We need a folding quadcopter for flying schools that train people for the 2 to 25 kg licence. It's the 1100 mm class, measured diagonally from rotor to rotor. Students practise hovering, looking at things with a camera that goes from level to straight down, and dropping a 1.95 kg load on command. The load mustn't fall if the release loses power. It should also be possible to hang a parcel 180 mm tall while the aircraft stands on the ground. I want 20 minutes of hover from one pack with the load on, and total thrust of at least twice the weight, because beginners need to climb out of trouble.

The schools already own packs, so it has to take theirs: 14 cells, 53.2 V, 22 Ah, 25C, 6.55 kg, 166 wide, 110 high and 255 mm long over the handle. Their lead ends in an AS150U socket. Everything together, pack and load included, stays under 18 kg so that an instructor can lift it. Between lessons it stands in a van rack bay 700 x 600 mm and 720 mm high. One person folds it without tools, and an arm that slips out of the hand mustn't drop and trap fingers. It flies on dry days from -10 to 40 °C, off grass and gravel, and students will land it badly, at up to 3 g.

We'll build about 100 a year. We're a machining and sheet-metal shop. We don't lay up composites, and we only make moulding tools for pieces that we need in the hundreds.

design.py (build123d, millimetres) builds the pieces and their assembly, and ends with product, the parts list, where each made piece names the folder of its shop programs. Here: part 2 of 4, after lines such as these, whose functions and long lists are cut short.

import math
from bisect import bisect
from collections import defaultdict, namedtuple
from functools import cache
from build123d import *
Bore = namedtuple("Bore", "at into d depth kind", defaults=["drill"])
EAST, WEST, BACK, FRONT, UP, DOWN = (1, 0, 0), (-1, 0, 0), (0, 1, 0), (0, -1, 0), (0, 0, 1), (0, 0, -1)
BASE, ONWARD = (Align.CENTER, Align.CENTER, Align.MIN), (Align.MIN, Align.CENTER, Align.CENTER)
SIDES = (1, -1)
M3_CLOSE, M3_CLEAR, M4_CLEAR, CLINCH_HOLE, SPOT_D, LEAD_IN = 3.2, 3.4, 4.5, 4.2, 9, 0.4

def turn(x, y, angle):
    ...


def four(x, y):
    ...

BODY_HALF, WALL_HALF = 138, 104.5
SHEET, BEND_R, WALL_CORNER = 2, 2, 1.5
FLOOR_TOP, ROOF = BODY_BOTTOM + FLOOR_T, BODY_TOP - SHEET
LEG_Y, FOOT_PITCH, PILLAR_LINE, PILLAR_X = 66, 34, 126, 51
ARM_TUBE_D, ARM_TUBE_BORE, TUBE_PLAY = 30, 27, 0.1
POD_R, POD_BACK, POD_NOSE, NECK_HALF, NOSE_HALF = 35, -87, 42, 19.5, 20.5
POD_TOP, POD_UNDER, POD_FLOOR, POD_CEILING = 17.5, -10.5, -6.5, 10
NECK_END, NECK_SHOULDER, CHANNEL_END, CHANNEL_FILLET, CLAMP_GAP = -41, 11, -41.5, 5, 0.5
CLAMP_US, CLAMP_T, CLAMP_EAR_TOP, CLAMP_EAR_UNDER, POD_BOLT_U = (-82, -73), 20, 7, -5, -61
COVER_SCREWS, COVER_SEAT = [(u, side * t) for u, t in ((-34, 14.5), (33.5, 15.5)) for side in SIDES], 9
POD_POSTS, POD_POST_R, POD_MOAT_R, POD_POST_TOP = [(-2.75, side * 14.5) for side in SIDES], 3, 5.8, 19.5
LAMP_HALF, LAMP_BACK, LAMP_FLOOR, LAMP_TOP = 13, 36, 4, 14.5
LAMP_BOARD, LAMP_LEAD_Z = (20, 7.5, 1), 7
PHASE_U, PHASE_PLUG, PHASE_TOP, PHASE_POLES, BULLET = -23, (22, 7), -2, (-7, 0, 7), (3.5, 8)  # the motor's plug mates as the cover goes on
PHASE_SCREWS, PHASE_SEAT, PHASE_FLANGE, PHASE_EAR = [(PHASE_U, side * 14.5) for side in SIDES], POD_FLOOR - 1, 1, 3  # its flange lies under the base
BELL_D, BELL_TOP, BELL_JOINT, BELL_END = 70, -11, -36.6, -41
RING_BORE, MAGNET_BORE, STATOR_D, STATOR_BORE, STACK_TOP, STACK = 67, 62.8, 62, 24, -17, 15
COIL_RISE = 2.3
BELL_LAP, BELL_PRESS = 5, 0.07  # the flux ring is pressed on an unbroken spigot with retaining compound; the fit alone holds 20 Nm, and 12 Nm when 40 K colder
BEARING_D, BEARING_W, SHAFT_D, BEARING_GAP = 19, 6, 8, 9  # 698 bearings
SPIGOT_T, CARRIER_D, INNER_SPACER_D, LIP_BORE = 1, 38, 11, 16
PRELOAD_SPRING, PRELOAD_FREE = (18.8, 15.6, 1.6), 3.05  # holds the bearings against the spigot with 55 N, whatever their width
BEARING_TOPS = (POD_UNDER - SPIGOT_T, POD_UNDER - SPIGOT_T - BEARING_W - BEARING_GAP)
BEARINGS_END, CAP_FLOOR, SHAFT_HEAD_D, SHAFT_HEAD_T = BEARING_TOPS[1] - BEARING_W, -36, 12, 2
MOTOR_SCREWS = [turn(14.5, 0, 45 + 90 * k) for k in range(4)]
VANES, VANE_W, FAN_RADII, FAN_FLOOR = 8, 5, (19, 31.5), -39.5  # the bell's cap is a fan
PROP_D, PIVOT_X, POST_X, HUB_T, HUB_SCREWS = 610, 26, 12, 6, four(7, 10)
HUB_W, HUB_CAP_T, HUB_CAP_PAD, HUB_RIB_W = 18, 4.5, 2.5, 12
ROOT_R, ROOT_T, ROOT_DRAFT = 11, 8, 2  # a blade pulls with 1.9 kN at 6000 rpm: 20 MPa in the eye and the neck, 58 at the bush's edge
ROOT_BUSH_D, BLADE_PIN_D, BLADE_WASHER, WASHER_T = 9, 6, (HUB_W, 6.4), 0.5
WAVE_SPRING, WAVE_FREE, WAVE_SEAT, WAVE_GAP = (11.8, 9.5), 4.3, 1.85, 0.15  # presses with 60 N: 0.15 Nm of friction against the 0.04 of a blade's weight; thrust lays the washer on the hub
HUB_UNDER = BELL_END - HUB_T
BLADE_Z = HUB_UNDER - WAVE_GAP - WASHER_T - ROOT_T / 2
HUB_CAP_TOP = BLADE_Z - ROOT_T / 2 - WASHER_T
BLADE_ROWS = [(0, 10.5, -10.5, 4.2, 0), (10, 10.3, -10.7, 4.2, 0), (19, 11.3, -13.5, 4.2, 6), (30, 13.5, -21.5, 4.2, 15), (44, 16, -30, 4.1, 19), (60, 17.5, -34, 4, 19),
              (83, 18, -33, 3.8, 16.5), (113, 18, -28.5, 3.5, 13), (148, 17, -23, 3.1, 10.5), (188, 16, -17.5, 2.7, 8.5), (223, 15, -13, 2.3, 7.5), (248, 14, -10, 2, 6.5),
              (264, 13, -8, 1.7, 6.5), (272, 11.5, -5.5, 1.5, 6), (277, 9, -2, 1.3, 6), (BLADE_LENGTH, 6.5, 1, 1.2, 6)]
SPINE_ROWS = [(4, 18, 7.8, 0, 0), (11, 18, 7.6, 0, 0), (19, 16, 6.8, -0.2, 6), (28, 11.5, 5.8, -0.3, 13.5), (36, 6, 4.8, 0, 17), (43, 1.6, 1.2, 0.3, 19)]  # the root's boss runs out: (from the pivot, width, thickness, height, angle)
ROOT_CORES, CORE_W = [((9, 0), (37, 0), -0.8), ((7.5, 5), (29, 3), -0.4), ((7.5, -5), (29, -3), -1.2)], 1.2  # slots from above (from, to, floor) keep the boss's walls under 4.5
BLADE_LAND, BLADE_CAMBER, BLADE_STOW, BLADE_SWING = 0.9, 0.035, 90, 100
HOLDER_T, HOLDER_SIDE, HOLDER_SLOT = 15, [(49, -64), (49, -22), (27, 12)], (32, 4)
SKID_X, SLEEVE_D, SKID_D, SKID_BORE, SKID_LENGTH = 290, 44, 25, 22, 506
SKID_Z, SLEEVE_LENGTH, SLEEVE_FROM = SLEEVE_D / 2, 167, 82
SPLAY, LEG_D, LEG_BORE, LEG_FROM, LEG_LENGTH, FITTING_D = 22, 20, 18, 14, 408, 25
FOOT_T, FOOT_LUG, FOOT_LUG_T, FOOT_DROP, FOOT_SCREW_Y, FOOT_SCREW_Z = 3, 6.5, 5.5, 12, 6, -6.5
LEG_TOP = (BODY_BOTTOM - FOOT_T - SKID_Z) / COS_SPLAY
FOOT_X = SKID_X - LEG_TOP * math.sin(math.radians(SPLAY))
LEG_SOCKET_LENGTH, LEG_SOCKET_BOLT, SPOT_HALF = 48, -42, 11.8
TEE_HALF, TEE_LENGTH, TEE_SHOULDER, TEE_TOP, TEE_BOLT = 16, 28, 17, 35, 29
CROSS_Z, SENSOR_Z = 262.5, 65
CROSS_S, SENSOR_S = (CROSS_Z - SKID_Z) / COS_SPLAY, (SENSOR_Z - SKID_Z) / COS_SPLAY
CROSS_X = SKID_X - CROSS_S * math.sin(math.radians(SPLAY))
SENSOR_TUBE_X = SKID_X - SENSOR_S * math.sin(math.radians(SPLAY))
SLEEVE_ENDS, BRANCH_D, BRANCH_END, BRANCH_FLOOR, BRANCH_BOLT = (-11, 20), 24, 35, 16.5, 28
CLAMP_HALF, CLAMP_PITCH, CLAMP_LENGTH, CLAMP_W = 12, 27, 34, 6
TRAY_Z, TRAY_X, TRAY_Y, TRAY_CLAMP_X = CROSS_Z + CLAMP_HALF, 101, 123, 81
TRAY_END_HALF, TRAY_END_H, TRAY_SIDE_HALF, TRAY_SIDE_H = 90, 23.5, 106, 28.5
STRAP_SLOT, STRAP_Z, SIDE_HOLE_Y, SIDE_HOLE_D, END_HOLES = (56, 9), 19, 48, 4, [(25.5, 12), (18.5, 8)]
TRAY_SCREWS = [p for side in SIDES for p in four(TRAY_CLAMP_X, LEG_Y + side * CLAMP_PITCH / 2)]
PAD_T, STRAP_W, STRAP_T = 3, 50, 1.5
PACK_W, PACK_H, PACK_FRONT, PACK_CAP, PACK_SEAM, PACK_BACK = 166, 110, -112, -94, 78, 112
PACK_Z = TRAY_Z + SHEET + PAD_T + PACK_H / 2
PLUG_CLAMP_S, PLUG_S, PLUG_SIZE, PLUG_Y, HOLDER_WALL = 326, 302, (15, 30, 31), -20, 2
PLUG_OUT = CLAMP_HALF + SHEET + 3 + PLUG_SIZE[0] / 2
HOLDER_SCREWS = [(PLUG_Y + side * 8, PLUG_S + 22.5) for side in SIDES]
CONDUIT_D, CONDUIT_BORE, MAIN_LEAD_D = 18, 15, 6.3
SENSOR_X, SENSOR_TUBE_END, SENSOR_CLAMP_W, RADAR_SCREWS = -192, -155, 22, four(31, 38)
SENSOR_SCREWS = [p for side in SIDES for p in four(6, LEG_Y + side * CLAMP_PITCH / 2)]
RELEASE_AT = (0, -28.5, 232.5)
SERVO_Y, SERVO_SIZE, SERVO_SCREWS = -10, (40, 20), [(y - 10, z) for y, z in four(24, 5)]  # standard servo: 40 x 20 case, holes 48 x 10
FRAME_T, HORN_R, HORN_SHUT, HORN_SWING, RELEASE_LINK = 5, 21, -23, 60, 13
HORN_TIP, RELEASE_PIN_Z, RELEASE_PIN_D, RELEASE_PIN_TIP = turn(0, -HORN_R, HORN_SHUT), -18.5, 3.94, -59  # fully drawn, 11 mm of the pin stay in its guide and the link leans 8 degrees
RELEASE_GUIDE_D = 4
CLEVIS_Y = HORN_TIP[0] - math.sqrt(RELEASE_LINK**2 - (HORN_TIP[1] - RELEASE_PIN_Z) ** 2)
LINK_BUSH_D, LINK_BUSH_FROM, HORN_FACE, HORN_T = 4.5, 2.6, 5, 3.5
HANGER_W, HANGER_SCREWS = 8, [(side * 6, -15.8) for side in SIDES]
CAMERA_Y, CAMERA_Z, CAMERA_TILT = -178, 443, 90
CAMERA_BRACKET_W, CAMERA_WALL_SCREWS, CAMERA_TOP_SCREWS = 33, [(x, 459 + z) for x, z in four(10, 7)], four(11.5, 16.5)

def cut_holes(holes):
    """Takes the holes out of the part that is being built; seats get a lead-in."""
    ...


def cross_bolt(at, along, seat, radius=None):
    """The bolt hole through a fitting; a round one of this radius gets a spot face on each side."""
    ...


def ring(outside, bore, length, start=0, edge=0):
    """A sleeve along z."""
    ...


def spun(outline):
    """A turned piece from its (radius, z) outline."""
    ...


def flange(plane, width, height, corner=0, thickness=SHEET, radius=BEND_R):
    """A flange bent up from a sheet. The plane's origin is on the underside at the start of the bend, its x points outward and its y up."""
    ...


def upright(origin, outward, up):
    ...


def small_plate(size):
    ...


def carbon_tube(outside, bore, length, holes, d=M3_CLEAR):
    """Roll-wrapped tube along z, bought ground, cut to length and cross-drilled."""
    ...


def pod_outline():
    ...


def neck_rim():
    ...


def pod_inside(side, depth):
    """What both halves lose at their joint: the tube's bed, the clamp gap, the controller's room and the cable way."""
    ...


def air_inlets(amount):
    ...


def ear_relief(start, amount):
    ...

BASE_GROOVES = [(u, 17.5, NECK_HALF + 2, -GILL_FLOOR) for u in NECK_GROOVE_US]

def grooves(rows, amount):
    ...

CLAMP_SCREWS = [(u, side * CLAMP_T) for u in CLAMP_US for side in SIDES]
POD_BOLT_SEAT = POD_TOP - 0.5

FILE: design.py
POD_BASE_HOLES = [*[Bore((u, t, 0), DOWN, 3, -POD_UNDER, "tap") for u, t in COVER_SCREWS],
                  *[Bore((u, t, -CLAMP_GAP), DOWN, M3_CLEAR, -CLAMP_EAR_UNDER) for u, t in CLAMP_SCREWS],
                  *[Bore((u, t, POD_FLOOR), DOWN, M4_CLEAR, POD_FLOOR - POD_UNDER) for u, t in MOTOR_SCREWS],
                  *[Bore((u, t, POD_FLOOR), DOWN, 6.2, POD_FLOOR - PHASE_SEAT, "flat") for u, t in PHASE_SCREWS],
                  *[Bore((u, t, PHASE_SEAT), DOWN, M3_CLEAR, PHASE_SEAT - POD_UNDER) for u, t in PHASE_SCREWS],
                  Bore((POD_BOLT_U, 0, -POD_BOLT_SEAT - 1), UP, SPOT_D, 1, "flat"), Bore((POD_BOLT_U, 0, -POD_BOLT_SEAT), UP, M3_CLOSE, 3)]
NOSE_CHAMFER = POD_NOSE - POD_R - 0.5


@cache
def pod_base_blank():
    outline = pod_outline()
    with BuildPart() as part:
        with BuildSketch(Plane.YZ.offset(POD_BACK)):
            Circle(POD_TOP)
        extrude(amount=-POD_BACK - POD_R - 2)
        add(neck_rim())
        split(bisect_by=Plane.XY.offset(-1), keep=Keep.BOTTOM)
        extrude(outline, amount=POD_UNDER)
        with BuildSketch(Plane.XZ):
            Polygon((POD_NOSE - NOSE_CHAMFER, POD_UNDER), (POD_NOSE, POD_UNDER), (POD_NOSE, POD_UNDER + NOSE_CHAMFER), align=None)
        extrude(amount=POD_R, both=True, mode=Mode.SUBTRACT)
        with Locations((0, 0, BEARING_TOPS[0])):  # the spigot centres the carrier and backs the upper bearing
            Cylinder(BEARING_D / 2 - 0.05, SPIGOT_T, align=BASE)
        add([pod_inside(-1, -POD_FLOOR), ear_relief(CLAMP_EAR_UNDER, -20), air_inlets(POD_UNDER)], mode=Mode.SUBTRACT)
        with BuildSketch():
            with Locations((PHASE_U, 0)):
                SlotOverall(PHASE_PLUG[0] + 0.2, PHASE_PLUG[1] + 0.2, rotation=90)
        extrude(amount=POD_UNDER, mode=Mode.SUBTRACT)
        cut_holes([*POD_BASE_HOLES, Bore((0, 0, 0), DOWN, LIP_BORE, 20)])
    return part.part


@cache
def make_pod_base():
    blank, slots = pod_base_blank(), grooves(BASE_GROOVES, -20)
    with BuildPart() as part:
        add(blank)
        add(slots, mode=Mode.SUBTRACT)
    return part.part


LAMP_BOARD_Z, LENS_PARTING, LENS_FRONT, LENS_DRAFT = (LAMP_FLOOR + LAMP_TOP) / 2, LAMP_BACK + 2, POD_NOSE + 1, 1


@cache
def make_lamp_lens():
    with BuildPart() as part:
        with BuildSketch(Plane.YZ.offset(LENS_PARTING)) as section:
            with Locations((0, LAMP_FLOOR)):
                Rectangle(2 * LAMP_HALF - 0.3, LAMP_TOP - LAMP_FLOOR, align=(Align.CENTER, Align.MIN))
        extrude(amount=LENS_FRONT - LENS_PARTING, taper=LENS_DRAFT)
        extrude(section.sketch, amount=LAMP_BACK + 0.1 - LENS_PARTING)
        fillet([e for end in (0, -1) for e in part.edges().group_by(Axis.X)[end] if e.length < 2 * LAMP_HALF - 5], 1.7)
        with BuildSketch(Plane.XZ):
            Polygon((POD_NOSE - 1, LAMP_TOP), (POD_NOSE + 2, LAMP_TOP - 3), (POD_NOSE + 2, LAMP_TOP), align=None)
        extrude(amount=LAMP_HALF, both=True, mode=Mode.SUBTRACT)
        with BuildSketch(Plane.YZ.offset(LAMP_BACK)):
            with Locations((0, LAMP_BOARD_Z)):
                RectangleRounded(LAMP_BOARD[0] + 0.5, LAMP_BOARD[1] + 0.5, 0.4)
        extrude(amount=4.5, taper=LENS_DRAFT, mode=Mode.SUBTRACT)
        with BuildSketch(Plane.XY.offset(LAMP_FLOOR)):  # flutes between the three lamps
            with Locations(*[(LENS_FRONT + 0.3, side * 4) for side in SIDES]):
                Circle(0.8)
        extrude(amount=LAMP_TOP, mode=Mode.SUBTRACT)
    return part.part


@cache
def make_lamp_board():
    return small_plate(LAMP_BOARD)


ESC_SIZE, ESC_PLATE, ESC_POTTING = (53, 35), 2, 5


@cache
def make_speed_controller():
    """The transistors lie on its aluminium plate, which is screwed to the finned cover on heat paste; the arm's harness is potted in."""
    under = POD_CEILING - ESC_PLATE - ESC_POTTING
    with BuildPart() as part:
        with BuildSketch(Plane.XY.offset(POD_CEILING)):
            RectangleRounded(*ESC_SIZE, 4)
        extrude(amount=under - POD_CEILING)
        with Locations(*[(14, side * 8, under) for side in SIDES]):  # bus capacitors
            Cylinder(5, 20, rotation=(0, 90, 0))
        with BuildSketch(Plane.XY.offset(under)):  # the motor's socket
            with Locations((PHASE_U, 0)):
                SlotOverall(*PHASE_PLUG, rotation=90)
        extrude(amount=PHASE_TOP - under)
        cut_holes([*[Bore((PHASE_U, t, PHASE_TOP), UP, BULLET[0] + 0.04, BULLET[1] + 0.5, "bore") for t in PHASE_POLES],
                   *[Bore((u, t, under), UP, d, depth) for u, t in POD_POSTS for d, depth in ((7, ESC_POTTING), (M3_CLEAR, ESC_POTTING + ESC_PLATE))]])
    return part.part


@cache
def make_phase_plug():
    """It is soldered to the open stator on the winding's own short tails; the base is lowered over it and screwed to the nuts in its ears."""
    with BuildPart() as part:
        with BuildSketch(Plane.XY.offset(POD_UNDER)):
            with Locations((PHASE_U, 0)):
                SlotOverall(*PHASE_PLUG, rotation=90)
        extrude(amount=PHASE_TOP - POD_UNDER)
        chamfer(part.edges().group_by(Axis.Z)[-1], 0.8)
        with BuildSketch(Plane.XY.offset(POD_UNDER)):
            SlotCenterPoint((PHASE_U, 0), PHASE_SCREWS[0], PHASE_PLUG[1])
        extrude(amount=-PHASE_FLANGE)
        with Locations(*[(u, t, POD_UNDER - PHASE_EAR) for u, t in PHASE_SCREWS]):
            Cylinder(PHASE_PLUG[1] / 2 - 0.3, PHASE_EAR, align=BASE)
            Cylinder(1.5, PHASE_EAR, align=BASE, mode=Mode.SUBTRACT)
        with Locations(*[(PHASE_U, t, PHASE_TOP) for t in PHASE_POLES]):
            Cylinder(BULLET[0] / 2, BULLET[1], align=BASE)
        chamfer(part.edges().group_by(Axis.Z)[-1], 0.6)
    return part.part


@cache
def make_blanking_plug():  # keeps the harness off the rotor's screw
    r = LIP_BORE / 2 + 0.15
    return spun([(0, 0), (r - 1.5, 0), (r - 1.5, -3), (r - 0.5, -3), (r, -2.4), (r, 0), (r + 1.5, 0), (r + 1.5, 1), (0, 1)])


CARRIER_LIP = BEARINGS_END - PRELOAD_SPRING[2]
CARRIER_END = CARRIER_LIP - 1
CARRIER_HOLES = [Bore((x, y, POD_UNDER), DOWN, 4, POD_UNDER - STACK_TOP, "tap") for x, y in MOTOR_SCREWS]
CARRIER_OUTSIDE = [(STATOR_BORE / 2 - 0.4, CARRIER_END), (STATOR_BORE / 2 - 0.03, CARRIER_END + 0.4), (STATOR_BORE / 2 - 0.03, STACK_TOP), (CARRIER_D / 2, STACK_TOP), (CARRIER_D / 2, POD_UNDER)]
SEAT_R = BEARING_D / 2 + 0.01  # the upper bearing is bonded in; the lower slides on its spring
CARRIER_INSIDE = [(SEAT_R + 0.3, POD_UNDER), (SEAT_R, POD_UNDER - 0.3), (SEAT_R, CARRIER_LIP), (LIP_BORE / 2, CARRIER_LIP), (LIP_BORE / 2, CARRIER_END)]


@cache
def make_stator_carrier():
    with BuildPart() as part:
        add(spun(CARRIER_OUTSIDE + CARRIER_INSIDE))
        cut_holes(CARRIER_HOLES)
    return part.part


@cache
def make_stator():  # 24 slots
    with BuildPart() as part:
        with BuildSketch(Plane.XY.offset(STACK_TOP)):
            Circle(STATOR_D / 2)
            Circle(STATOR_BORE / 2, mode=Mode.SUBTRACT)
            with PolarLocations(STATOR_D / 2, 24, start_angle=7.5):
                Rectangle(4, 1.6, mode=Mode.SUBTRACT)
                Rectangle(21, 0.9, mode=Mode.SUBTRACT)  # air passes between the coils
        extrude(amount=-STACK)
        chamfer(part.edges().filter_by(GeomType.CIRCLE).group_by(SortBy.RADIUS)[0], LEAD_IN)
        with BuildSketch(Plane.XY.offset(STACK_TOP + COIL_RISE)):  # coils
            with PolarLocations(25, 24):
                Polygon((-4.5, -2.2), (3.5, -3.2), (3.5, 3.2), (-4.5, 2.2), align=None)
        extrude(amount=-STACK - 2 * COIL_RISE)
    return part.part


@cache
def make_magnet_ring():  # 28 poles
    with BuildPart() as part:
        with BuildSketch(Plane.XY.offset(STACK_TOP + 0.5)):
            Circle(RING_BORE / 2 - 0.03)
            Circle(MAGNET_BORE / 2, mode=Mode.SUBTRACT)
            with PolarLocations(MAGNET_BORE / 2, 28):
                Rectangle(3, 1.2, mode=Mode.SUBTRACT)
        extrude(amount=-STACK)
    return part.part


RING_GROOVES, CAP_GROOVE = [(edge, 1.1, 0.6) for edge in (-35.6, -33)], (FAN_FLOOR, 2.15, 4.5)  # lower edge, width, depth; the cap's opens into the fan


def groove(edge, width, depth):
    """The corners of a groove in the bell, from below."""
    r = BELL_D / 2
    return [(r, edge), (r - depth, edge), (r - depth, edge + width), (r, edge + width)]


RING_INSIDE = [(RING_BORE / 2 + 0.3, BELL_JOINT), (RING_BORE / 2, BELL_JOINT + 0.3), (RING_BORE / 2, BELL_TOP)]


@cache
def make_flux_ring():
    return spun([*RING_INSIDE[::-1], (BELL_D / 2, BELL_JOINT), *[corner for row in RING_GROOVES for corner in groove(*row)], (BELL_D / 2, BELL_TOP)])


CAP_SPIGOT_R, CAP_SPIGOT_TOP, GUSSET_R, GUSSET_TOP = (RING_BORE + BELL_PRESS) / 2, BELL_JOINT + BELL_LAP, 29.5, STACK_TOP - STACK - 0.8
CAP_INSIDE = [(FAN_RADII[1], CAP_SPIGOT_TOP), (FAN_RADII[1], GUSSET_TOP), (GUSSET_R, GUSSET_TOP), (GUSSET_R, CAP_FLOOR)]  # each vane rises beside the coils to carry the spigot
CAP_SPIGOT = [(CAP_SPIGOT_R - 0.3, CAP_SPIGOT_TOP), (CAP_SPIGOT_R, CAP_SPIGOT_TOP - 0.3), (CAP_SPIGOT_R, BELL_JOINT), (BELL_D / 2, BELL_JOINT)]
CAP_EDGE = [(BELL_D / 2 - 0.6, BELL_END), (BELL_D / 2, BELL_END + 0.6)]
BELL_CAP_HOLES = [Bore((x, y, CAP_FLOOR), DOWN, 3, CAP_FLOOR - BELL_END, "tap") for x, y in HUB_SCREWS]


@cache
def bell_cap_blank():
    return spun([(SHAFT_D / 2, BELL_END + LEAD_IN), (SHAFT_D / 2 + LEAD_IN, BELL_END), *CAP_EDGE, *groove(*CAP_GROOVE), *CAP_SPIGOT[::-1], *CAP_INSIDE, (SHAFT_D / 2, CAP_FLOOR)])


def fan_pockets():
    inner, outer = FAN_RADII
    with BuildSketch() as sketch:
        Circle(outer)
        Circle(inner, mode=Mode.SUBTRACT)
        with PolarLocations(outer / 2 + 1, VANES, start_angle=180 / VANES):
            Rectangle(outer, VANE_W, mode=Mode.SUBTRACT)
        fillet(sketch.vertices(), 2.6)
    return sketch.sketch


@cache
def make_bell_cap():  # the finished bell is balanced to G6.3 with putty between the vanes
    """Its vanes throw the air out through the groove under the spigot."""
    blank, pockets = bell_cap_blank(), fan_pockets()
    with BuildPart() as part:
        add(blank)
        with BuildSketch(Plane.XY.offset(FAN_FLOOR)):
            add(pockets)
        extrude(amount=GUSSET_TOP - FAN_FLOOR, mode=Mode.SUBTRACT)
        cut_holes(BELL_CAP_HOLES)
    return part.part


SHAFT_TOP, SHAFT_THREAD, SHAFT_PILOT = BEARING_TOPS[0] - 0.6, 9, 12  # the washer clamps the narrowest bearings before it meets the shaft
SHAFT_OUTLINE = [(SHAFT_D / 2 - 0.3, SHAFT_TOP), (SHAFT_D / 2, SHAFT_TOP - 0.3), (SHAFT_D / 2, CAP_FLOOR), (SHAFT_D / 2 + 0.015, CAP_FLOOR), (SHAFT_D / 2 + 0.015, BELL_END),
                 (SHAFT_HEAD_D / 2 - 0.02, BELL_END), (SHAFT_HEAD_D / 2 - 0.02, BELL_END - SHAFT_HEAD_T)]


@cache
def make_motor_shaft():
    with BuildPart() as part:
        add(spun([(0, SHAFT_TOP), *SHAFT_OUTLINE, (0, BELL_END - SHAFT_HEAD_T)]))
        cut_holes([Bore((0, 0, SHAFT_TOP), DOWN, 4, SHAFT_THREAD), Bore((0, 0, SHAFT_TOP), DOWN, 3.3, SHAFT_PILOT)])
    return part.part


@cache
def make_inner_spacer():
    return ring(INNER_SPACER_D, SHAFT_D + 0.15, BEARING_GAP)


@cache
def make_shaft_collar():
    return ring(INNER_SPACER_D, SHAFT_D + 0.15, BEARINGS_END - CAP_FLOOR)


SHAFT_WASHER_T = 1.5


@cache
def make_shaft_washer():
    return ring(INNER_SPACER_D, 4.2, SHAFT_WASHER_T)


HUB_HOLES = [*[Bore((x, y, 0), UP, M3_CLEAR, HUB_T) for x, y in HUB_SCREWS],
             *[Bore((side * PIVOT_X, 0, 0), UP, WAVE_SPRING[0] + 0.3, WAVE_SEAT, "flat") for side in SIDES],
             *[Bore((side * PIVOT_X, 0, WAVE_SEAT), UP, BLADE_PIN_D - 0.03, HUB_T - WAVE_SEAT, "ream") for side in SIDES],
             *[Bore((side * POST_X, 0, 0), UP, 3, HUB_T, "tap") for side in SIDES],
             Bore((0, 0, HUB_T), DOWN, SHAFT_HEAD_D, HUB_T, "ream")]


@cache
def make_prop_hub():
    with BuildPart() as part:
        with BuildSketch() as sketch:
            SlotCenterToCenter(2 * PIVOT_X, HUB_W)
            RectangleRounded(22, 28, 3)
            fillet([v for v in sketch.vertices() if abs(v.X) < PIVOT_X - 1 and abs(v.Y) < HUB_W / 2 + 0.5], 1.6)
        extrude(amount=HUB_T)
        cut_holes(HUB_HOLES)
    return part.part


HUB_SCREW_SEAT = 0.4
PIN_SEATS = [Bore((side * PIVOT_X, 0, HUB_CAP_T), DOWN, BLADE_PIN_D + 0.06, 3.3, "bore") for side in SIDES]  # take 0.05 of error in the pins' pitch, and share the blades' pull
HUB_CAP_HOLES = [*[Bore((side * POST_X, 0, HUB_CAP_T), DOWN, M3_CLOSE, HUB_CAP_T) for side in SIDES],
                 *[Bore((x, 0, 0), UP, 6.2, HUB_SCREW_SEAT, "flat") for x in (-POST_X, 0, POST_X)]]


@cache
def make_hub_cap():
    with BuildPart() as part:
        with BuildSketch(Plane.XY.offset(HUB_CAP_T)):  # a pad over each root, waisted for the hub's screws
            SlotCenterToCenter(2 * PIVOT_X, HUB_W)
            with Locations(*[(0, side * (HUB_RIB_W / 2 + 8)) for side in SIDES]):
                SlotOverall(34, 16, mode=Mode.SUBTRACT)
        extrude(amount=-HUB_CAP_PAD)
        with BuildSketch():
            SlotCenterToCenter(2 * PIVOT_X, HUB_RIB_W)
        extrude(amount=HUB_CAP_T)
        cut_holes(PIN_SEATS + HUB_CAP_HOLES)
    return part.part


@cache
def make_hub_post():
    return ring(5.5, 3.2, HUB_UNDER - HUB_CAP_TOP)


def blade_line(row, share):
    """Points across a blade's section, from the leading edge: share 1 is its top, -1 its underside, 0 its camber line."""
    x, lead, trail, thick, angle = row
    points = []
    for f in (0, 0.04, 0.12, 0.3, 0.5, 0.7, 0.87, 1):
        y = lead + (trail - lead) * f
        camber = 4 * f * (1 - f) * BLADE_CAMBER * (lead - trail) * min(x / 60, 1)
        swell = (math.sin(math.pi * f ** 0.6)) ** 0.9 if 0 < f < 1 else 0
        points.append(Vector(x, y, y * math.tan(math.radians(angle)) + camber + share * (BLADE_LAND + (thick - BLADE_LAND) * swell) / 2))
    return points


def across(points):
    return Edge.make_spline(points, parameters=[0, 0.08, 0.18, 0.35, 0.53, 0.71, 0.87, 1])


ROOT_BUSH_BORE, ROOT_BUSH_COLLAR = BLADE_PIN_D + 0.03, (14.5, 1)
ROOT_BUSH_SIDE = [(ROOT_BUSH_D / 2, ROOT_T / 2), (ROOT_BUSH_D / 2, ROOT_BUSH_COLLAR[1] / 2), (ROOT_BUSH_COLLAR[0] / 2, ROOT_BUSH_COLLAR[1] / 2)]


@cache
def make_blade_bush():  # its collar keys it in the nylon
    side = [*ROOT_BUSH_SIDE[::-1], (ROOT_BUSH_BORE / 2 + 0.3, ROOT_T / 2), (ROOT_BUSH_BORE / 2, ROOT_T / 2 - 0.3)]
    return spun([*side, *[(radius, -z) for radius, z in reversed(side)]])


@cache
def make_blade_ccw():  # blades are paired to 0.05 g and each propeller is balanced before it is fitted
    sections, bush = [], make_blade_bush()
    for row in BLADE_ROWS:
        top, under = blade_line(row, 1), blade_line(row, -1)
        sections.append(Wire([across(top), Edge.make_line(top[-1], under[-1]), across(under), Edge.make_line(under[0], top[0])]))
    with BuildPart() as part:
        for x, width, thick, height, angle in SPINE_ROWS:
            with BuildSketch(Plane.YZ.offset(x)):
                with Locations((0, height)):
                    Ellipse(width / 2, thick / 2, rotation=angle)
        loft()
        add(Solid.make_loft(sections))
        with BuildSketch():
            Circle(ROOT_R)
        extrude(amount=ROOT_T / 2, both=True, taper=ROOT_DRAFT)
        for start, end, floor in ROOT_CORES:
            with BuildSketch(Plane.XY.offset(floor)):
                SlotCenterPoint((Vector(start) + Vector(end)) / 2, end, CORE_W)
            extrude(amount=ROOT_T, taper=-1, mode=Mode.SUBTRACT)
        add(bush, mode=Mode.SUBTRACT)
        Cylinder(ROOT_BUSH_D / 2 - 0.5, ROOT_T, mode=Mode.SUBTRACT)
    return part.part


@cache
def make_blade_cw():
    blade = make_blade_ccw()
    with BuildPart() as part:
        add(blade)
        mirror(about=Plane.XZ, mode=Mode.REPLACE)
    return part.part


@cache
def make_blade_holder():
    """Its origin lies on the arm tube's axis."""
    bore, mouth, top = ARM_TUBE_D - 1, ARM_TUBE_D - 7, HOLDER_SIDE[-1][1]
    with BuildPart() as part:
        with BuildSketch() as sketch:
            Polygon(*HOLDER_SIDE, *[(-x, y) for x, y in reversed(HOLDER_SIDE)], align=None)
            fillet(sketch.vertices(), 5)
            Circle(bore / 2, mode=Mode.SUBTRACT)
            Polygon((mouth / 2 - 3, 0), (mouth / 2 + 1, top), (-mouth / 2 - 1, top), (3 - mouth / 2, 0), align=None, mode=Mode.SUBTRACT)
            with Locations(*[(side * PIVOT_X, BLADE_Z) for side in SIDES]):
                SlotOverall(*HOLDER_SLOT, mode=Mode.SUBTRACT)
            with Locations(*[(side * HOLDER_SIDE[0][0], BLADE_Z) for side in SIDES]):  # a blade is pushed in through the slit
                Rectangle(HOLDER_SLOT[0], 1, mode=Mode.SUBTRACT)
        extrude(amount=HOLDER_T)
    return part.part


# ---------------------------------------------------------------- landing gear

LEG_SEAT = LEG_D + TUBE_PLAY
FOOT_HOLES = [*[Bore((PILLAR_LINE - FOOT_X, side * FOOT_PITCH / 2, 0), UP, M3_CLEAR, FOOT_T) for side in SIDES],
              *[Bore((FOOT_LUG + FOOT_LUG_T, side * FOOT_SCREW_Y, FOOT_SCREW_Z), WEST, M4_CLEAR, FOOT_LUG_T) for side in SIDES]]


@cache
def make_leg_foot():
    with BuildPart() as part:
        with BuildSketch():
            with Locations((FOOT_LUG + FOOT_LUG_T, 0)):
                RectangleRounded(23, FOOT_PITCH + 14, 4, align=(Align.MAX, Align.CENTER))
        extrude(amount=FOOT_T)
        with BuildSketch():
            with Locations((FOOT_LUG, 0)):
                Rectangle(FOOT_LUG_T, 22, align=(Align.MIN, Align.CENTER))
        extrude(amount=0.5 - FOOT_DROP)
        cut_holes(FOOT_HOLES)
    return part.part


LEVEL = Rot(0, SPLAY, 0)  # the level frame of the foot, as seen from the leg
LEG_SOCKET_FLOOR, LEG_SOCKET_STOCK, LEG_SOCKET_FLAT = LEG_FROM + LEG_LENGTH - LEG_TOP, 6, 11
LEG_SOCKET_HOLES = [*cross_bolt((0, 0, LEG_SOCKET_BOLT), BACK, SPOT_HALF),
                    *[Bore(tuple((LEVEL * Pos(FOOT_LUG, side * FOOT_SCREW_Y, FOOT_SCREW_Z)).position), tuple((LEVEL * Pos(WEST)).position), 4, 18, "tap") for side in SIDES]]


@cache
def leg_socket_blank():
    r, seat, end = FITTING_D / 2, LEG_SEAT / 2, -LEG_SOCKET_LENGTH
    return spun([(seat + LEAD_IN, end), (r, end), (r, LEG_SOCKET_STOCK), (0, LEG_SOCKET_STOCK), (0, LEG_SOCKET_FLOOR), (seat, LEG_SOCKET_FLOOR), (seat, end + LEAD_IN)])


@cache
def make_leg_socket():
    blank = leg_socket_blank()
    with BuildPart() as part:
        add(blank)
        with BuildSketch(Plane(LEVEL * Location(Plane.XZ))):
            Polygon((-20, 0), (FOOT_LUG, 0), (FOOT_LUG, -FOOT_DROP), (25, -FOOT_DROP), (25, 20), (-20, 20), align=None)
        extrude(amount=FITTING_D, both=True, mode=Mode.SUBTRACT)
        with Locations(*[(0, side * (SPOT_HALF + 1), -LEG_SOCKET_LENGTH) for side in SIDES]):  # flats for the bolt
            Box(FITTING_D, 2, LEG_SOCKET_FLAT, align=BASE, mode=Mode.SUBTRACT)
        cut_holes(LEG_SOCKET_HOLES)
    return part.part


BRANCH = (LEVEL * Pos(WEST)).position

BRANCH_SEAT = BRANCH_D / 2 - 0.6
CROSS_CLAMP_HOLES = [Bore((0, 0, SLEEVE_ENDS[1]), DOWN, LEG_SEAT, SLEEVE_ENDS[1] - SLEEVE_ENDS[0] + 2, "bore"),
                     Bore(tuple(BRANCH * BRANCH_END), tuple(-BRANCH), LEG_SEAT, BRANCH_END - BRANCH_FLOOR, "bore"),
                     *cross_bolt((0, 0, 0), BACK, SPOT_HALF, FITTING_D / 2), *cross_bolt(BRANCH * BRANCH_BOLT, BACK, BRANCH_SEAT, BRANCH_D / 2)]


@cache
def make_crossbar_clamp():
    with BuildPart() as part:
        with BuildSketch(Plane.XY.offset(SLEEVE_ENDS[0])):
            Circle(FITTING_D / 2)
        extrude(amount=SLEEVE_ENDS[1] - SLEEVE_ENDS[0])
        with BuildSketch(Plane((0, 0, 0), x_dir=(LEVEL * Pos(DOWN)).position, z_dir=BRANCH)):
            Circle(BRANCH_D / 2)
        extrude(amount=BRANCH_END)
        cut_holes(CROSS_CLAMP_HOLES)
    return part.part


TEE_HOLES = [Bore((0, TEE_LENGTH / 2, 0), FRONT, SKID_D + TUBE_PLAY, TEE_LENGTH, "bore"), Bore((0, 0, TEE_TOP), DOWN, LEG_SEAT, TEE_TOP - LEG_FROM, "bore"),
             *cross_bolt((0, 0, TEE_BOLT), EAST, SPOT_HALF), Bore((TEE_HALF, 0, 0), WEST, 3, 4, "tap")]


@cache
def make_skid_tee():
    with BuildPart() as part:
        with BuildSketch(Plane.XZ) as profile:
            Polygon(*[(side * x, z) for side, rows in ((1, 1), (-1, -1)) for x, z in [(7, -15), (TEE_HALF, -7), (TEE_HALF, 11), (13, TEE_SHOULDER)][::rows]], align=None)
            fillet([v for v in profile.vertices() if v.Y < TEE_SHOULDER - 1], 8)
        extrude(amount=TEE_LENGTH / 2, both=True)
        with BuildSketch(Plane.XY.offset(TEE_SHOULDER)):
            Circle(FITTING_D / 2)
            Rectangle(2 * SPOT_HALF, FITTING_D + 1, mode=Mode.INTERSECT)  # flats for the bolt
        extrude(amount=TEE_TOP - TEE_SHOULDER)
        cut_holes(TEE_HOLES)
    return part.part


def clamp_holes(xs, d, kind):
    return [Bore((x, side * CLAMP_PITCH / 2, CLAMP_HALF), DOWN, d, CLAMP_HALF - CLAMP_GAP, kind) for x in xs for side in SIDES]


SENSOR_CLAMP_XS = sorted({x for x, _ in SENSOR_SCREWS})
TUBE_CLAMP_HOLES, TUBE_SADDLE_HOLES = clamp_holes([0], 3.2, "drill"), clamp_holes([0], 3, "tap")
SENSOR_CLAMP_HOLES, SENSOR_SADDLE_HOLES = clamp_holes(SENSOR_CLAMP_XS, 3.2, "drill"), clamp_holes(SENSOR_CLAMP_XS, 3, "tap")


def clamp_half(width, holes):
    """Half of a split clamp for 20 mm tube along x; a pair stands 1 mm apart."""
    with BuildPart() as part:
        with BuildSketch(Plane.YZ):
            with Locations((0, CLAMP_GAP)):
                Rectangle(CLAMP_LENGTH, CLAMP_HALF - CLAMP_GAP, align=(Align.CENTER, Align.MIN))
            Circle(LEG_D / 2 + 0.01, mode=Mode.SUBTRACT)
        extrude(amount=width / 2, both=True)
        cut_holes(holes)
    return part.part


@cache
def make_tube_saddle():
    return clamp_half(CLAMP_W, TUBE_SADDLE_HOLES)


@cache
def make_tube_clamp():
    return clamp_half(CLAMP_W, TUBE_CLAMP_HOLES)


@cache
def make_sensor_saddle():
    return clamp_half(SENSOR_CLAMP_W, SENSOR_SADDLE_HOLES)


@cache
def make_sensor_clamp():
    return clamp_half(SENSOR_CLAMP_W, SENSOR_CLAMP_HOLES)


def leg_tube(sensor):
    holes = [(TEE_BOLT, EAST), (CROSS_S, BACK), (LEG_TOP + LEG_SOCKET_BOLT, BACK), *[(SENSOR_S, BACK)] * sensor]
    return carbon_tube(LEG_D, LEG_BORE, LEG_LENGTH, [(s - LEG_FROM, way, 2) for s, way in holes])


@cache
def make_leg_tube():
    return leg_tube(False)


@cache
def make_sensor_leg_tube():
    return leg_tube(True)


CROSSBAR_LENGTH, HANGER_X = 2 * (CROSS_X - BRANCH_FLOOR), HANGER_W / 2
SENSOR_TUBE_LENGTH = SENSOR_TUBE_X - BRANCH_FLOOR + SENSOR_TUBE_END


def crossbar(*more):
    return carbon_tube(LEG_D, LEG_BORE, CROSSBAR_LENGTH, [(CROSSBAR_LENGTH / 2 + x, BACK, 2) for x in (BRANCH_BOLT - CROSS_X, CROSS_X - BRANCH_BOLT, *more)])


@cache
def make_front_crossbar():
    return crossbar(HANGER_X)


@cache
def make_rear_crossbar():
    return crossbar()


@cache
def make_sensor_tube():
    return carbon_tube(LEG_D, LEG_BORE, SENSOR_TUBE_LENGTH, [(BRANCH_BOLT - BRANCH_FLOOR, BACK, 2)])


@cache
def make_skid_tube():
    return carbon_tube(SKID_D, SKID_BORE, SKID_LENGTH, [(SKID_LENGTH / 2 + side * LEG_Y, EAST, 1) for side in SIDES], M3_CLOSE)


SLEEVE_BORE = SKID_D - 1  # the foam grips the tube


@cache
def make_skid_sleeve():
    return ring(SLEEVE_D, SLEEVE_BORE, SLEEVE_LENGTH)


@cache
def make_tube_cap():
    grip = LEG_D / 2 - 0.3
    return spun([(0, 0), (grip, 0), (grip, -14), (LEG_D / 2 + 1.2, -14), (LEG_D / 2 + 1.2, 0.5), (LEG_D / 2, 1.5), (0, 1.5)])


# ---------------------------------------------------------------- tray, battery, plug and height sensor

TRAY_FLAT_X, TRAY_FLAT_Y = TRAY_X - SHEET - BEND_R, TRAY_Y - SHEET - BEND_R
TRAY_WINDOW = (120, 90)
TRAY_END_HOLES = [Bore((i * x, j * TRAY_Y, z), (0, -j, 0), 2.5, SHEET) for x, z in END_HOLES for i in SIDES for j in SIDES]


@cache
def tray_floor():
    with BuildSketch() as sketch:
        Polygon((TRAY_FLAT_X, -TRAY_SIDE_HALF), (TRAY_FLAT_X, TRAY_SIDE_HALF), (TRAY_END_HALF, TRAY_FLAT_Y), (-TRAY_END_HALF, TRAY_FLAT_Y),
                (-TRAY_FLAT_X, TRAY_SIDE_HALF), (-TRAY_FLAT_X, -TRAY_SIDE_HALF), (-TRAY_END_HALF, -TRAY_FLAT_Y), (TRAY_END_HALF, -TRAY_FLAT_Y), align=None)
        RectangleRounded(*TRAY_WINDOW, 15, mode=Mode.SUBTRACT)
        with Locations(*TRAY_SCREWS):
            Circle(M3_CLEAR / 2, mode=Mode.SUBTRACT)
    return sketch.sketch


TRAY_CORNER = 4


@cache
def make_battery_tray():
    with BuildPart() as part:
        extrude(tray_floor(), amount=SHEET)
        for side in SIDES:
            add(flange(upright((side * TRAY_FLAT_X, 0, 0), (side, 0, 0), UP), 2 * TRAY_SIDE_HALF, TRAY_SIDE_H, TRAY_CORNER))
            add(flange(upright((0, side * TRAY_FLAT_Y, 0), (0, side, 0), UP), 2 * TRAY_END_HALF, TRAY_END_H, TRAY_CORNER))
        with BuildSketch(Plane.YZ):
            with Locations((0, STRAP_Z)):
                SlotOverall(*STRAP_SLOT)
            with Locations(*[(side * SIDE_HOLE_Y, STRAP_Z) for side in SIDES]):
                Circle(SIDE_HOLE_D / 2)
        extrude(amount=TRAY_X, both=True, mode=Mode.SUBTRACT)
        cut_holes(TRAY_END_HOLES)
    return part.part


@cache
def make_battery_pad():
    with BuildPart() as part:
        with BuildSketch():
            RectangleRounded(146, 40, 5)
        extrude(amount=PAD_T)
    return part.part


@cache
def make_battery_case():
    with BuildPart() as part:
        with BuildSketch(Plane.XZ.offset(-PACK_CAP)):
            RectangleRounded(PACK_W - 2, PACK_H, 6)
            with Locations(*[(side * (PACK_W / 2 - 1), level * z) for side in SIDES for level in SIDES for z in (33, 37, 41)]):
                Rectangle(1.2, 1.5, mode=Mode.SUBTRACT)
            with Locations(*[(side * x, PACK_H / 2) for side in SIDES for x in (60, 64, 68)]):
                Rectangle(1.5, 1.2, mode=Mode.SUBTRACT)
        extrude(amount=PACK_CAP - PACK_SEAM)
        with BuildSketch(Plane.XZ.offset(-PACK_SEAM)):  # head, with the management board
            RectangleRounded(PACK_W, PACK_H, 6)
        extrude(amount=PACK_SEAM - PACK_BACK)
        fillet(part.edges().group_by(Axis.Y)[-1], 3)
        with Locations(*[(side * PACK_W / 2, PACK_BACK - 15, 28) for side in SIDES]):
            Box(10, 9, 18, mode=Mode.SUBTRACT)
        with BuildSketch(Plane.XZ.offset(-PACK_BACK)):  # stepped upper corners
            with Locations(*[(side * PACK_W / 2, PACK_H / 2) for side in SIDES]):
                RectangleRounded(26, 20, 4)
        extrude(amount=20, mode=Mode.SUBTRACT)
        with BuildSketch(Plane.XZ.offset(-PACK_BACK)):  # the charge gauge's boss
            with Locations((0, -2)):
                RectangleRounded(100, 30, 4)
        extrude(amount=-7, taper=8)
    return part.part


@cache
def make_battery_strap():
    """It runs over the pack, through the tray's slots and under the tray. Its origin is the middle of the pack."""
    under, slot = TRAY_Z - PACK_Z, TRAY_Z + STRAP_Z - PACK_Z
    side = [(TRAY_X, under), (TRAY_X, slot - 4.2), (TRAY_X - 4, slot + 3.5), (PACK_W / 2 - 1.8, PACK_H / 2)]
    with BuildPart() as part:
        with BuildSketch(Plane.XZ):
            with BuildSketch(mode=Mode.PRIVATE) as inside:
                Polygon(*side, *[(-x, z) for x, z in reversed(side)], align=None)
                fillet(inside.vertices().group_by(Axis.Y)[0], SHEET + BEND_R)
                fillet(inside.vertices().group_by(Axis.Y)[-1], 6)
            offset(inside.sketch, amount=STRAP_T)
            add(inside.sketch, mode=Mode.SUBTRACT)
        extrude(amount=STRAP_W / 2, both=True)
        with BuildSketch(Plane.XY.offset(PACK_H / 2)):  # buckle
            with Locations((45, 0)):
                RectangleRounded(30, STRAP_W + 8, 3)
        extrude(amount=7)
    return part.part


@cache
def make_battery_foot():
    """The ribbed end that the pack stands on when it is carried."""
    node, face = 28, Plane.XZ.offset(-PACK_FRONT)
    with BuildPart() as part:
        with BuildSketch(face):
            RectangleRounded(PACK_W, PACK_H, 6)
        extrude(amount=PACK_FRONT - PACK_CAP)
        with BuildSketch(face):
            for angle in (45, -45):
                with Locations((node, 0), (-node, 0)):
                    Rectangle(200, 1.6, rotation=angle)
            Rectangle(4 * node, PACK_H - 4, mode=Mode.INTERSECT)
            with GridLocations(2 * node, 1, 3, 1):
                Rectangle(1.6, PACK_H - 4)
            with GridLocations(1, node, 1, 3):
                Rectangle(PACK_W - 4, 1.6)
            with PolarLocations(node, 4):
                Circle(5)
                Circle(3.4, mode=Mode.SUBTRACT)
            add(ring_outline(PACK_W, PACK_H, 6, 2.5))
        extrude(amount=2)
        with BuildSketch(face):
            with Locations(*four(PACK_W / 2 - 14, PACK_H / 2 - 14.5)):
                RectangleRounded(25, 26, 4.5)
        extrude(amount=4.5)
        with Locations(*[(x, (PACK_FRONT + PACK_CAP) / 2, z) for x, z in four(52, PACK_H / 2)]):  # windows of the catches that hold it on the case
            Box(20, 8, 3, mode=Mode.SUBTRACT)
    return part.part


def ring_outline(width, height, corner, wall):
    with BuildSketch() as sketch:
        RectangleRounded(width, height, corner)
        RectangleRounded(width - 2 * wall, height - 2 * wall, corner - wall, mode=Mode.SUBTRACT)
    return sketch.sketch


@cache
def make_battery_handle():
    with BuildPart() as part:
        for rib, start, height in ((0, -10, 20), *[(0.7, z, 2) for z in range(-9, 10, 4)]):
            with BuildSketch(Plane.XY.offset(start)):
                with Locations((0, PACK_BACK)):
                    Ellipse(57.3 + rib, 25.3 + rib)
                    Ellipse(53, 22.5, mode=Mode.SUBTRACT)
                    Rectangle(130, 30, align=(Align.CENTER, Align.MIN), mode=Mode.INTERSECT)
            extrude(amount=height)
    return part.part


def on_left_leg(out, y, s):
    """A point by its place out from the left legs' plane, along the skid and up the legs."""
    x, z = turn(out, s, SPLAY)
    return Vector(-SKID_X - x, y, SKID_Z + z)


BATTERY_PLUG_END = PLUG_Y + 1.5 * PLUG_SIZE[1]
CONDUIT_PATH = [on_left_leg(PLUG_OUT, BATTERY_PLUG_END, PLUG_S), Vector(-205, 58, 320), Vector(-197, 80, 342), Vector(-168, 88, 358), Vector(-130, 88, 362), Vector(-PACK_W / 2, 88, 364)]


def conduit_planes(pitch):
    """An odd number of sections along the conduit, about one pitch apart."""
    path = Edge.make_spline(CONDUIT_PATH, tangents=[Vector(BACK), Vector(EAST)], scale=False)
    count = 2 * round(path.length / pitch / 2)
    return [Plane(path @ (k / count), x_dir=(path % (k / count)).cross(Vector(UP)), z_dir=path % (k / count)) for k in range(count + 1)]


@cache
def make_battery_conduit():
    planes = conduit_planes(1.8)
    outside = [Wire.make_circle(CONDUIT_D / 2 - 1.2 * (k % 2 == 0), plane) for k, plane in enumerate(planes[:-1])]
    outside.append(Wire.make_circle(CONDUIT_D / 2 + 2, planes[-1]))  # the gland's flange on the pack
    bore = [Wire.make_circle(CONDUIT_BORE / 2, plane) for plane in conduit_planes(6)]
    walls = [Face.make_surface_from_curves(near.edge(), far.edge()) for hoops in (outside, bore) for near, far in zip(hoops, hoops[1:])]
    with BuildPart() as part:
        add(Solid(Shell([*walls, *[Face(outside[end], [bore[end]]) for end in (0, -1)]])))
    return part.part


# Cable ties on the left legs: how far up, and where the middle of their bundle lies, as (out, y)
SENSOR_TIE_S, SENSOR_BUNDLE, MAIN_TIE_S, MAIN_BUNDLE = 161, (-11.8, 0), 371, (-13.2, 0)
SENSOR_LOOP, MAIN_LOOP = (SENSOR_BUNDLE, 3.6), ((-9.5, 0), 16.6)  # centre and diameter of the band's bend round the bundle
SOCKET_TIE_S, SOCKET_BUNDLE, SOCKET_LOOP, REAR_TIE_S, CROSS_TIE_XS = 408, (-15.7, 0), ((-12, 0), 16.6, FITTING_D), 95, (-35, -150)


def cable_tie(lead, across, leg=LEG_D):
    """A band drawn round the leg and a bundle that lies beside it."""
    reach, way = math.hypot(*lead), math.degrees(math.atan2(lead[1], lead[0]))
    spread = math.degrees(math.acos((leg - across) / 2 / reach))
    with BuildPart() as part:
        with BuildSketch():
            for band, mode in ((1, Mode.ADD), (0, Mode.SUBTRACT)):
                on_leg = [turn(leg / 2 + band, 0, way + angle) for angle in (spread, 180, -spread)]
                on_lead = [Vector(lead) + turn(across / 2 + band, 0, way + angle) for angle in (-spread, 0, spread)]
                with BuildLine():
                    ThreePointArc(*on_leg)
                    Line(on_leg[2], on_lead[0])
                    ThreePointArc(*on_lead)
                    Line(on_lead[2], on_leg[0])
                make_face(mode=mode)
        extrude(amount=1.25, both=True)
        with Locations((0, leg / 2 + 2.8, 0)):
            Box(4, 4, 4.5)
    return part.part


def plug_body():
    with BuildPart() as part:
        with BuildSketch(Plane.XZ):
            RectangleRounded(PLUG_SIZE[0], PLUG_SIZE[2], 5)
        extrude(amount=PLUG_SIZE[1] / 2, both=True)
    return part.part


PLUG_POLES, PLUG_PIN, PLUG_NOSE, PLUG_FLANGE = (7.5, -7.5), (7, 10), (11, 27, 12), 1  # the pack's live sockets lie inside the nose, the aircraft's pins inside the shroud


def plug_nose(play):
    """One end is round and one square, so that it goes in one way only."""
    width, height = PLUG_NOSE[0] + play, PLUG_NOSE[1] + play
    with BuildSketch() as sketch:
        Rectangle(width, height)
        fillet(sketch.vertices().group_by(Axis.Y)[-1], 5)
        fillet(sketch.vertices().group_by(Axis.Y)[0], 2)
    return sketch.sketch


@cache
def make_main_plug():
    mouth, shroud = PLUG_SIZE[1] / 2, plug_nose(0.3)
    with BuildPart() as part:
        add(plug_body())
        with BuildSketch(Plane.XZ.offset(mouth)):
            RectangleRounded(PLUG_SIZE[0] - 3, PLUG_SIZE[2] - 3, 3.5)
        extrude(amount=-1.5, mode=Mode.SUBTRACT)
        with BuildSketch(Plane.XZ.offset(-mouth)):  # the flange bears on the holder as the pack is plugged in
            RectangleRounded(PLUG_SIZE[0] + 3, PLUG_SIZE[2] + 3, 6)
        extrude(amount=PLUG_FLANGE)
        with BuildSketch(Plane.XZ.offset(-mouth)):
            add(shroud)
        extrude(amount=PLUG_NOSE[2] + 0.5, mode=Mode.SUBTRACT)
        with BuildSketch(Plane.XZ.offset(PLUG_NOSE[2] + 0.5 - mouth)):
            with Locations(*[(0, z) for z in PLUG_POLES]):
                Circle(PLUG_PIN[0] / 2)
        extrude(amount=-PLUG_PIN[1])
    return part.part


@cache
def make_plug_cap():
    with BuildPart() as part:
        with BuildSketch(Plane.XZ.offset(PLUG_SIZE[1] / 2 - 1.5)):
            RectangleRounded(PLUG_SIZE[0] - 3, PLUG_SIZE[2] - 3, 3.5)
        extrude(amount=2.5)
    return part.part


@cache
def make_battery_plug():
    nose = plug_nose(0)
    with BuildPart() as part:
        add(plug_body())
        with BuildSketch(Plane.XZ.offset(PLUG_SIZE[1] / 2)):
            add(nose)
        extrude(amount=PLUG_NOSE[2])
        cut_holes([Bore((0, -PLUG_SIZE[1] / 2 - PLUG_NOSE[2], z), BACK, PLUG_PIN[0], PLUG_NOSE[2], "bore") for z in PLUG_POLES])
    return part.part


@cache
def make_plug_holder():
    """Its x points out from the legs, its z up them."""
    back, length = -PLUG_SIZE[0] / 2 - 3, PLUG_SIZE[1] - 2 * PLUG_FLANGE
    with BuildPart() as part:
        with BuildSketch(Plane.XZ):
            with Locations((back, 0)):
                RectangleRounded(PLUG_SIZE[0] + 3 + HOLDER_WALL, PLUG_SIZE[2] + 2 * HOLDER_WALL, 2, align=(Align.MIN, Align.CENTER))
                Rectangle(4, PLUG_SIZE[2] / 2 + 12, align=Align.MIN)
            RectangleRounded(PLUG_SIZE[0] + 0.3, PLUG_SIZE[2] + 0.3, 5.1, mode=Mode.SUBTRACT)
        extrude(amount=length / 2, both=True)
        cut_holes([Bore((back, y - PLUG_Y, s - PLUG_S), EAST, M3_CLEAR, 4) for y, s in HOLDER_SCREWS])
    return part.part


PLUG_PLATE_SCREWS = [j * (LEG_Y + i * CLAMP_PITCH / 2) for i in SIDES for j in SIDES]


@cache
def make_plug_plate():
    """Its x runs forward along the skid, its y up the legs from the clamps."""
    with BuildPart() as part:
        with BuildSketch() as sketch:
            Rectangle(2 * LEG_Y + CLAMP_LENGTH + 4, 14)
            with Locations((0, 7)):
                Rectangle(84, 50, align=(Align.CENTER, Align.MAX))
            fillet(sketch.vertices(), 3)
            with Locations(*[(y, 0) for y in PLUG_PLATE_SCREWS], *[(-y, s - PLUG_CLAMP_S) for y, s in HOLDER_SCREWS]):
                Circle(M3_CLEAR / 2, mode=Mode.SUBTRACT)
        extrude(amount=SHEET)
    return part.part


@cache
def make_sensor_plate():
    with BuildPart() as part:
        with BuildSketch() as sketch:
            Rectangle(74, 88)
            Rectangle(SENSOR_CLAMP_W + 2, 2 * LEG_Y + CLAMP_LENGTH + 2)
            blends = [v for v in sketch.vertices() if abs(v.X) < SENSOR_CLAMP_W and abs(v.Y) < LEG_Y]
            fillet([v for v in sketch.vertices() if v not in blends], 3)
            fillet([sketch.vertices().sort_by_distance(v)[0] for v in blends], 10)
            Circle(24, mode=Mode.SUBTRACT)
            for places, d in ((SENSOR_SCREWS, M3_CLEAR), (RADAR_SCREWS, CLINCH_HOLE), (four(21, 23), 3)):
                with Locations(*places):
                    Circle(d / 2, mode=Mode.SUBTRACT)
        extrude(amount=SHEET)
    return part.part


RADAR_EAR, RADAR_SOCKET = 4, (-17, -30, -10)


def socket_room():
    """What a keyed socket takes out of a unit's side."""
    with BuildPart() as part:
        Box(8, 8, 4)
        with Locations((0, 0, -2)):
            Box(4, 4, 2)
    return part.part


@cache
def make_radar():
    case = (68, 60, 6)
    seam = ring_outline(*case, 0.5)
    with BuildPart() as part:
        with BuildSketch():
            RectangleRounded(72, 86, 5)
            with Locations(*RADAR_SCREWS):
                Circle(M3_CLEAR / 2, mode=Mode.SUBTRACT)
        extrude(amount=-RADAR_EAR)
        with BuildSketch():
            RectangleRounded(*case)
        extrude(amount=-17)
        chamfer(part.edges().group_by(Axis.Z)[0], 2)
        with BuildSketch(Plane.XY.offset(-13)):  # the seam of its lid
            add(seam)
        extrude(amount=-0.6, mode=Mode.SUBTRACT)
        with Locations(*[(side * case[0] / 2, 0, -RADAR_EAR - 3) for side in SIDES]):  # a slot along each side
            Box(6, 44, 4, mode=Mode.SUBTRACT)
        with Locations(RADAR_SOCKET):
            add(socket_room(), mode=Mode.SUBTRACT)
    return part.part


# ---------------------------------------------------------------- payload release

HANGER_BOLT_SEAT = CLAMP_HALF - 0.3
HANGER_HOLES = [Bore((HANGER_W, 0, 0), WEST, LEG_SEAT, HANGER_W, "bore"), *[Bore((HANGER_W, y, z), WEST, M3_CLEAR, HANGER_W) for y, z in HANGER_SCREWS],
                Bore((HANGER_X, -HANGER_BOLT_SEAT, 0), BACK, M3_CLOSE, 2 * HANGER_BOLT_SEAT)]


@cache
def make_release_hanger():
    with BuildPart() as part:
        with BuildSketch(Plane.YZ) as profile:
            with Locations((0, HANGER_BOLT_SEAT)):
                Rectangle(2 * HANGER_BOLT_SEAT, HANGER_BOLT_SEAT + 19.4, align=(Align.CENTER, Align.MAX))
            fillet(profile.vertices().group_by(Axis.Y)[-1], 8)
            fillet(profile.vertices().group_by(Axis.Y)[0], 3)
        extrude(amount=HANGER_W)
        cut_holes(HANGER_HOLES)
    return part.part


FRAME_SCREWS = [(y - LEG_Y - RELEASE_AT[1], z + CROSS_Z - RELEASE_AT[2]) for y, z in HANGER_SCREWS]
HOOK_FRONT, HOOK_BACK, HOOK_SLOT, HOOK_SLOT_Y = -56, -26, 9, -43.5
RELEASE_FRAME_HOLES = [*[Bore((0, y, z), WEST, 3, FRAME_T, "tap") for y, z in FRAME_SCREWS + SERVO_SCREWS],
                       Bore((0, HOOK_FRONT, RELEASE_PIN_Z), BACK, RELEASE_GUIDE_D, HOOK_BACK - HOOK_FRONT)]


@cache
def make_release_frame():
    with BuildPart() as part:
        with BuildSketch(Plane.YZ) as plate:
            with BuildLine():
                jaw = ThreePointArc((-50, 0), (HOOK_FRONT, -15), (-54.5, -24.5))
                Polyline(jaw @ 1, (HOOK_BACK, -24.5), (HOOK_BACK, -13), (18.5, -13), (18.5, 13), (-24, 13), (-29, 18), (-50, 18), jaw @ 0)
            make_face()
            fillet(plate.vertices(), 3.1)
        extrude(amount=-FRAME_T)
        with BuildSketch(Plane.YZ):  # the jaws are twice as thick
            add(plate.sketch_local)
            Polygon((-60, -3), (-60, -30), (HOOK_BACK + 5, -30), (HOOK_BACK + 5, -16.2), (HOOK_BACK - 8, -12), (HOOK_BACK - 14, -3), align=None, mode=Mode.INTERSECT)
        extrude(amount=FRAME_T)
        with BuildSketch(Plane.YZ):
            with Locations((SERVO_Y, 0)):
                RectangleRounded(SERVO_SIZE[0] + 0.5, SERVO_SIZE[1] + 0.5, 1.6)
            with Locations((HOOK_SLOT_Y, -22)):
                SlotOverall(28, HOOK_SLOT, rotation=90)
            with Locations((HOOK_SLOT_Y, 4)):
                SlotOverall(11, 6, rotation=90)
        extrude(amount=FRAME_T, both=True, mode=Mode.SUBTRACT)
        cut_holes(RELEASE_FRAME_HOLES)
    return part.part


SERVO_BACK, SERVO_FLANGE, SERVO_TOP, SPLINE_D, SPLINE_END = -35, 2.5, 3, 5.9, 7.5


@cache
def make_release_servo():
    """The red middle of the case."""
    with BuildPart() as part:
        with BuildSketch(Plane.YZ.offset(SERVO_BACK + 6)):
            with Locations((SERVO_Y, 0)):
                RectangleRounded(*SERVO_SIZE, 2)
        extrude(amount=-SERVO_BACK - 6 - FRAME_T - SERVO_FLANGE - 2)
    return part.part


@cache
def make_servo_lid():
    with BuildPart() as part:
        with BuildSketch(Plane.YZ.offset(SERVO_BACK)):
            with Locations((SERVO_Y, 0)):
                RectangleRounded(*SERVO_SIZE, 2)
        extrude(amount=6)
    return part.part


@cache
def make_servo_gearcase():
    with BuildPart() as part:
        with BuildSketch(Plane.YZ.offset(SERVO_TOP)):
            with Locations((SERVO_Y, 0)):
                RectangleRounded(*SERVO_SIZE, 2)
        extrude(amount=-SERVO_TOP - FRAME_T - SERVO_FLANGE - 2)
        with BuildSketch(Plane.YZ.offset(-FRAME_T)):
            with Locations((SERVO_Y, 0)):
                RectangleRounded(54.5, SERVO_SIZE[1] - 1.5, 2)
            with Locations(*SERVO_SCREWS):
                Circle(2, mode=Mode.SUBTRACT)
        extrude(amount=-SERVO_FLANGE)
        cut_holes([Bore((SERVO_TOP, 0, 0), WEST, SPLINE_D + 0.1, 8)])
    return part.part


@cache
def make_servo_shaft():
    with BuildPart() as part:
        with BuildSketch(Plane.YZ.offset(SPLINE_END)):
            Circle(SPLINE_D / 2)
        extrude(amount=SERVO_TOP - 7.9 - SPLINE_END)
        cut_holes([Bore((SPLINE_END, 0, 0), WEST, 3, 7)])
    return part.part


HORN_TOP = SPLINE_END + 2


@cache
def make_servo_horn():
    with BuildPart() as part:
        with BuildSketch(Plane.YZ.offset(HORN_FACE)):
            Polygon(*[turn(x, z, HORN_SHUT) for x, z in ((-4.5, 0), (-3.2, -HORN_R), (3.2, -HORN_R), (4.5, 0))], align=None)
            with Locations(HORN_TIP):
                Circle(3.2)
        extrude(amount=HORN_T)
        with BuildSketch(Plane.YZ.offset(SERVO_TOP + 1)):
            Circle(7.5)
        extrude(amount=HORN_TOP - SERVO_TOP - 1)
        with BuildSketch(Plane.YZ):  # the hub's clamping slit
            Rectangle(0.8, 8, rotation=HORN_SHUT, align=(Align.CENTER, Align.MIN))
        extrude(amount=HORN_TOP, mode=Mode.SUBTRACT)
        cut_holes([Bore((SPLINE_END, 0, 0), WEST, SPLINE_D, 5), *[Bore((HORN_TOP, *turn(0, -r, HORN_SHUT)), WEST, d, 6) for r, d in ((0, 3.2), (11, 2.5), (HORN_R, 3.1))]])
    return part.part


@cache
def make_release_link():
    with BuildPart() as part:
        with BuildSketch():
            SlotCenterToCenter(RELEASE_LINK, 8.6)
            with Locations(*[(side * RELEASE_LINK / 2, 0) for side in SIDES]):
                Circle(LINK_BUSH_D / 2 + 0.12, mode=Mode.SUBTRACT)
        extrude(amount=SHEET)
    return part.part


@cache
def make_link_bush():
    return ring(LINK_BUSH_D, 3.1, HORN_FACE - LINK_BUSH_FROM)


CLEVIS_D = 8
RELEASE_PIN_HOLES = [Bore((LINK_BUSH_FROM, 0, 0), WEST, 3, LINK_BUSH_FROM + CLEVIS_D / 2, "tap")]
RELEASE_PIN_OUTLINE = [(RELEASE_PIN_D / 2 - 0.7, CLEVIS_Y - RELEASE_PIN_TIP), (RELEASE_PIN_D / 2, CLEVIS_Y - RELEASE_PIN_TIP - 1), (RELEASE_PIN_D / 2, 4), (CLEVIS_D / 2, 4), (CLEVIS_D / 2, -4)]


@cache
def release_pin_blank():
    return spun([(0, RELEASE_PIN_OUTLINE[0][1]), *RELEASE_PIN_OUTLINE, (0, RELEASE_PIN_OUTLINE[-1][1])])


@cache
def make_release_pin():
    blank = release_pin_blank()
    with BuildPart() as part:
        add(blank)
        split(bisect_by=Plane.YZ.offset(LINK_BUSH_FROM), keep=Keep.BOTTOM)
        cut_holes(RELEASE_PIN_HOLES)
    return part.part


# ---------------------------------------------------------------- camera

CAMERA_BRACKET_FRONT, CAMERA_BRACKET_DROP, CAMERA_BRACKET_CORNER = -22, 36, 4
CAMERA_BRACKET_T, CAMERA_BRACKET_BEND = 3, 4  # bears a hand's 100 N on the camera
CAMERA_BRACKET_FLAT = -BODY_HALF - CAMERA_Y - CAMERA_BRACKET_T - CAMERA_BRACKET_BEND


@cache
def camera_bracket_top():
    with BuildSketch() as sketch:
        with Locations((0, CAMERA_BRACKET_FRONT)):
            Rectangle(CAMERA_BRACKET_W, CAMERA_BRACKET_FLAT - CAMERA_BRACKET_FRONT, align=(Align.CENTER, Align.MIN))
        fillet(sketch.vertices().group_by(Axis.Y)[0], CAMERA_BRACKET_CORNER)
        with Locations(*CAMERA_TOP_SCREWS):
            Circle(CLINCH_HOLE / 2, mode=Mode.SUBTRACT)
    return sketch.sketch


@cache
def make_camera_bracket():
    with BuildPart() as part:
        extrude(camera_bracket_top(), amount=-CAMERA_BRACKET_T)
        add(flange(upright((0, CAMERA_BRACKET_FLAT, 0), BACK, DOWN), CAMERA_BRACKET_W, CAMERA_BRACKET_DROP, CAMERA_BRACKET_CORNER, CAMERA_BRACKET_T, CAMERA_BRACKET_BEND))
        cut_holes([Bore((x, -BODY_HALF - CAMERA_Y, z - ROOF), FRONT, M3_CLEAR, CAMERA_BRACKET_T) for x, z in CAMERA_WALL_SCREWS])
    return part.part
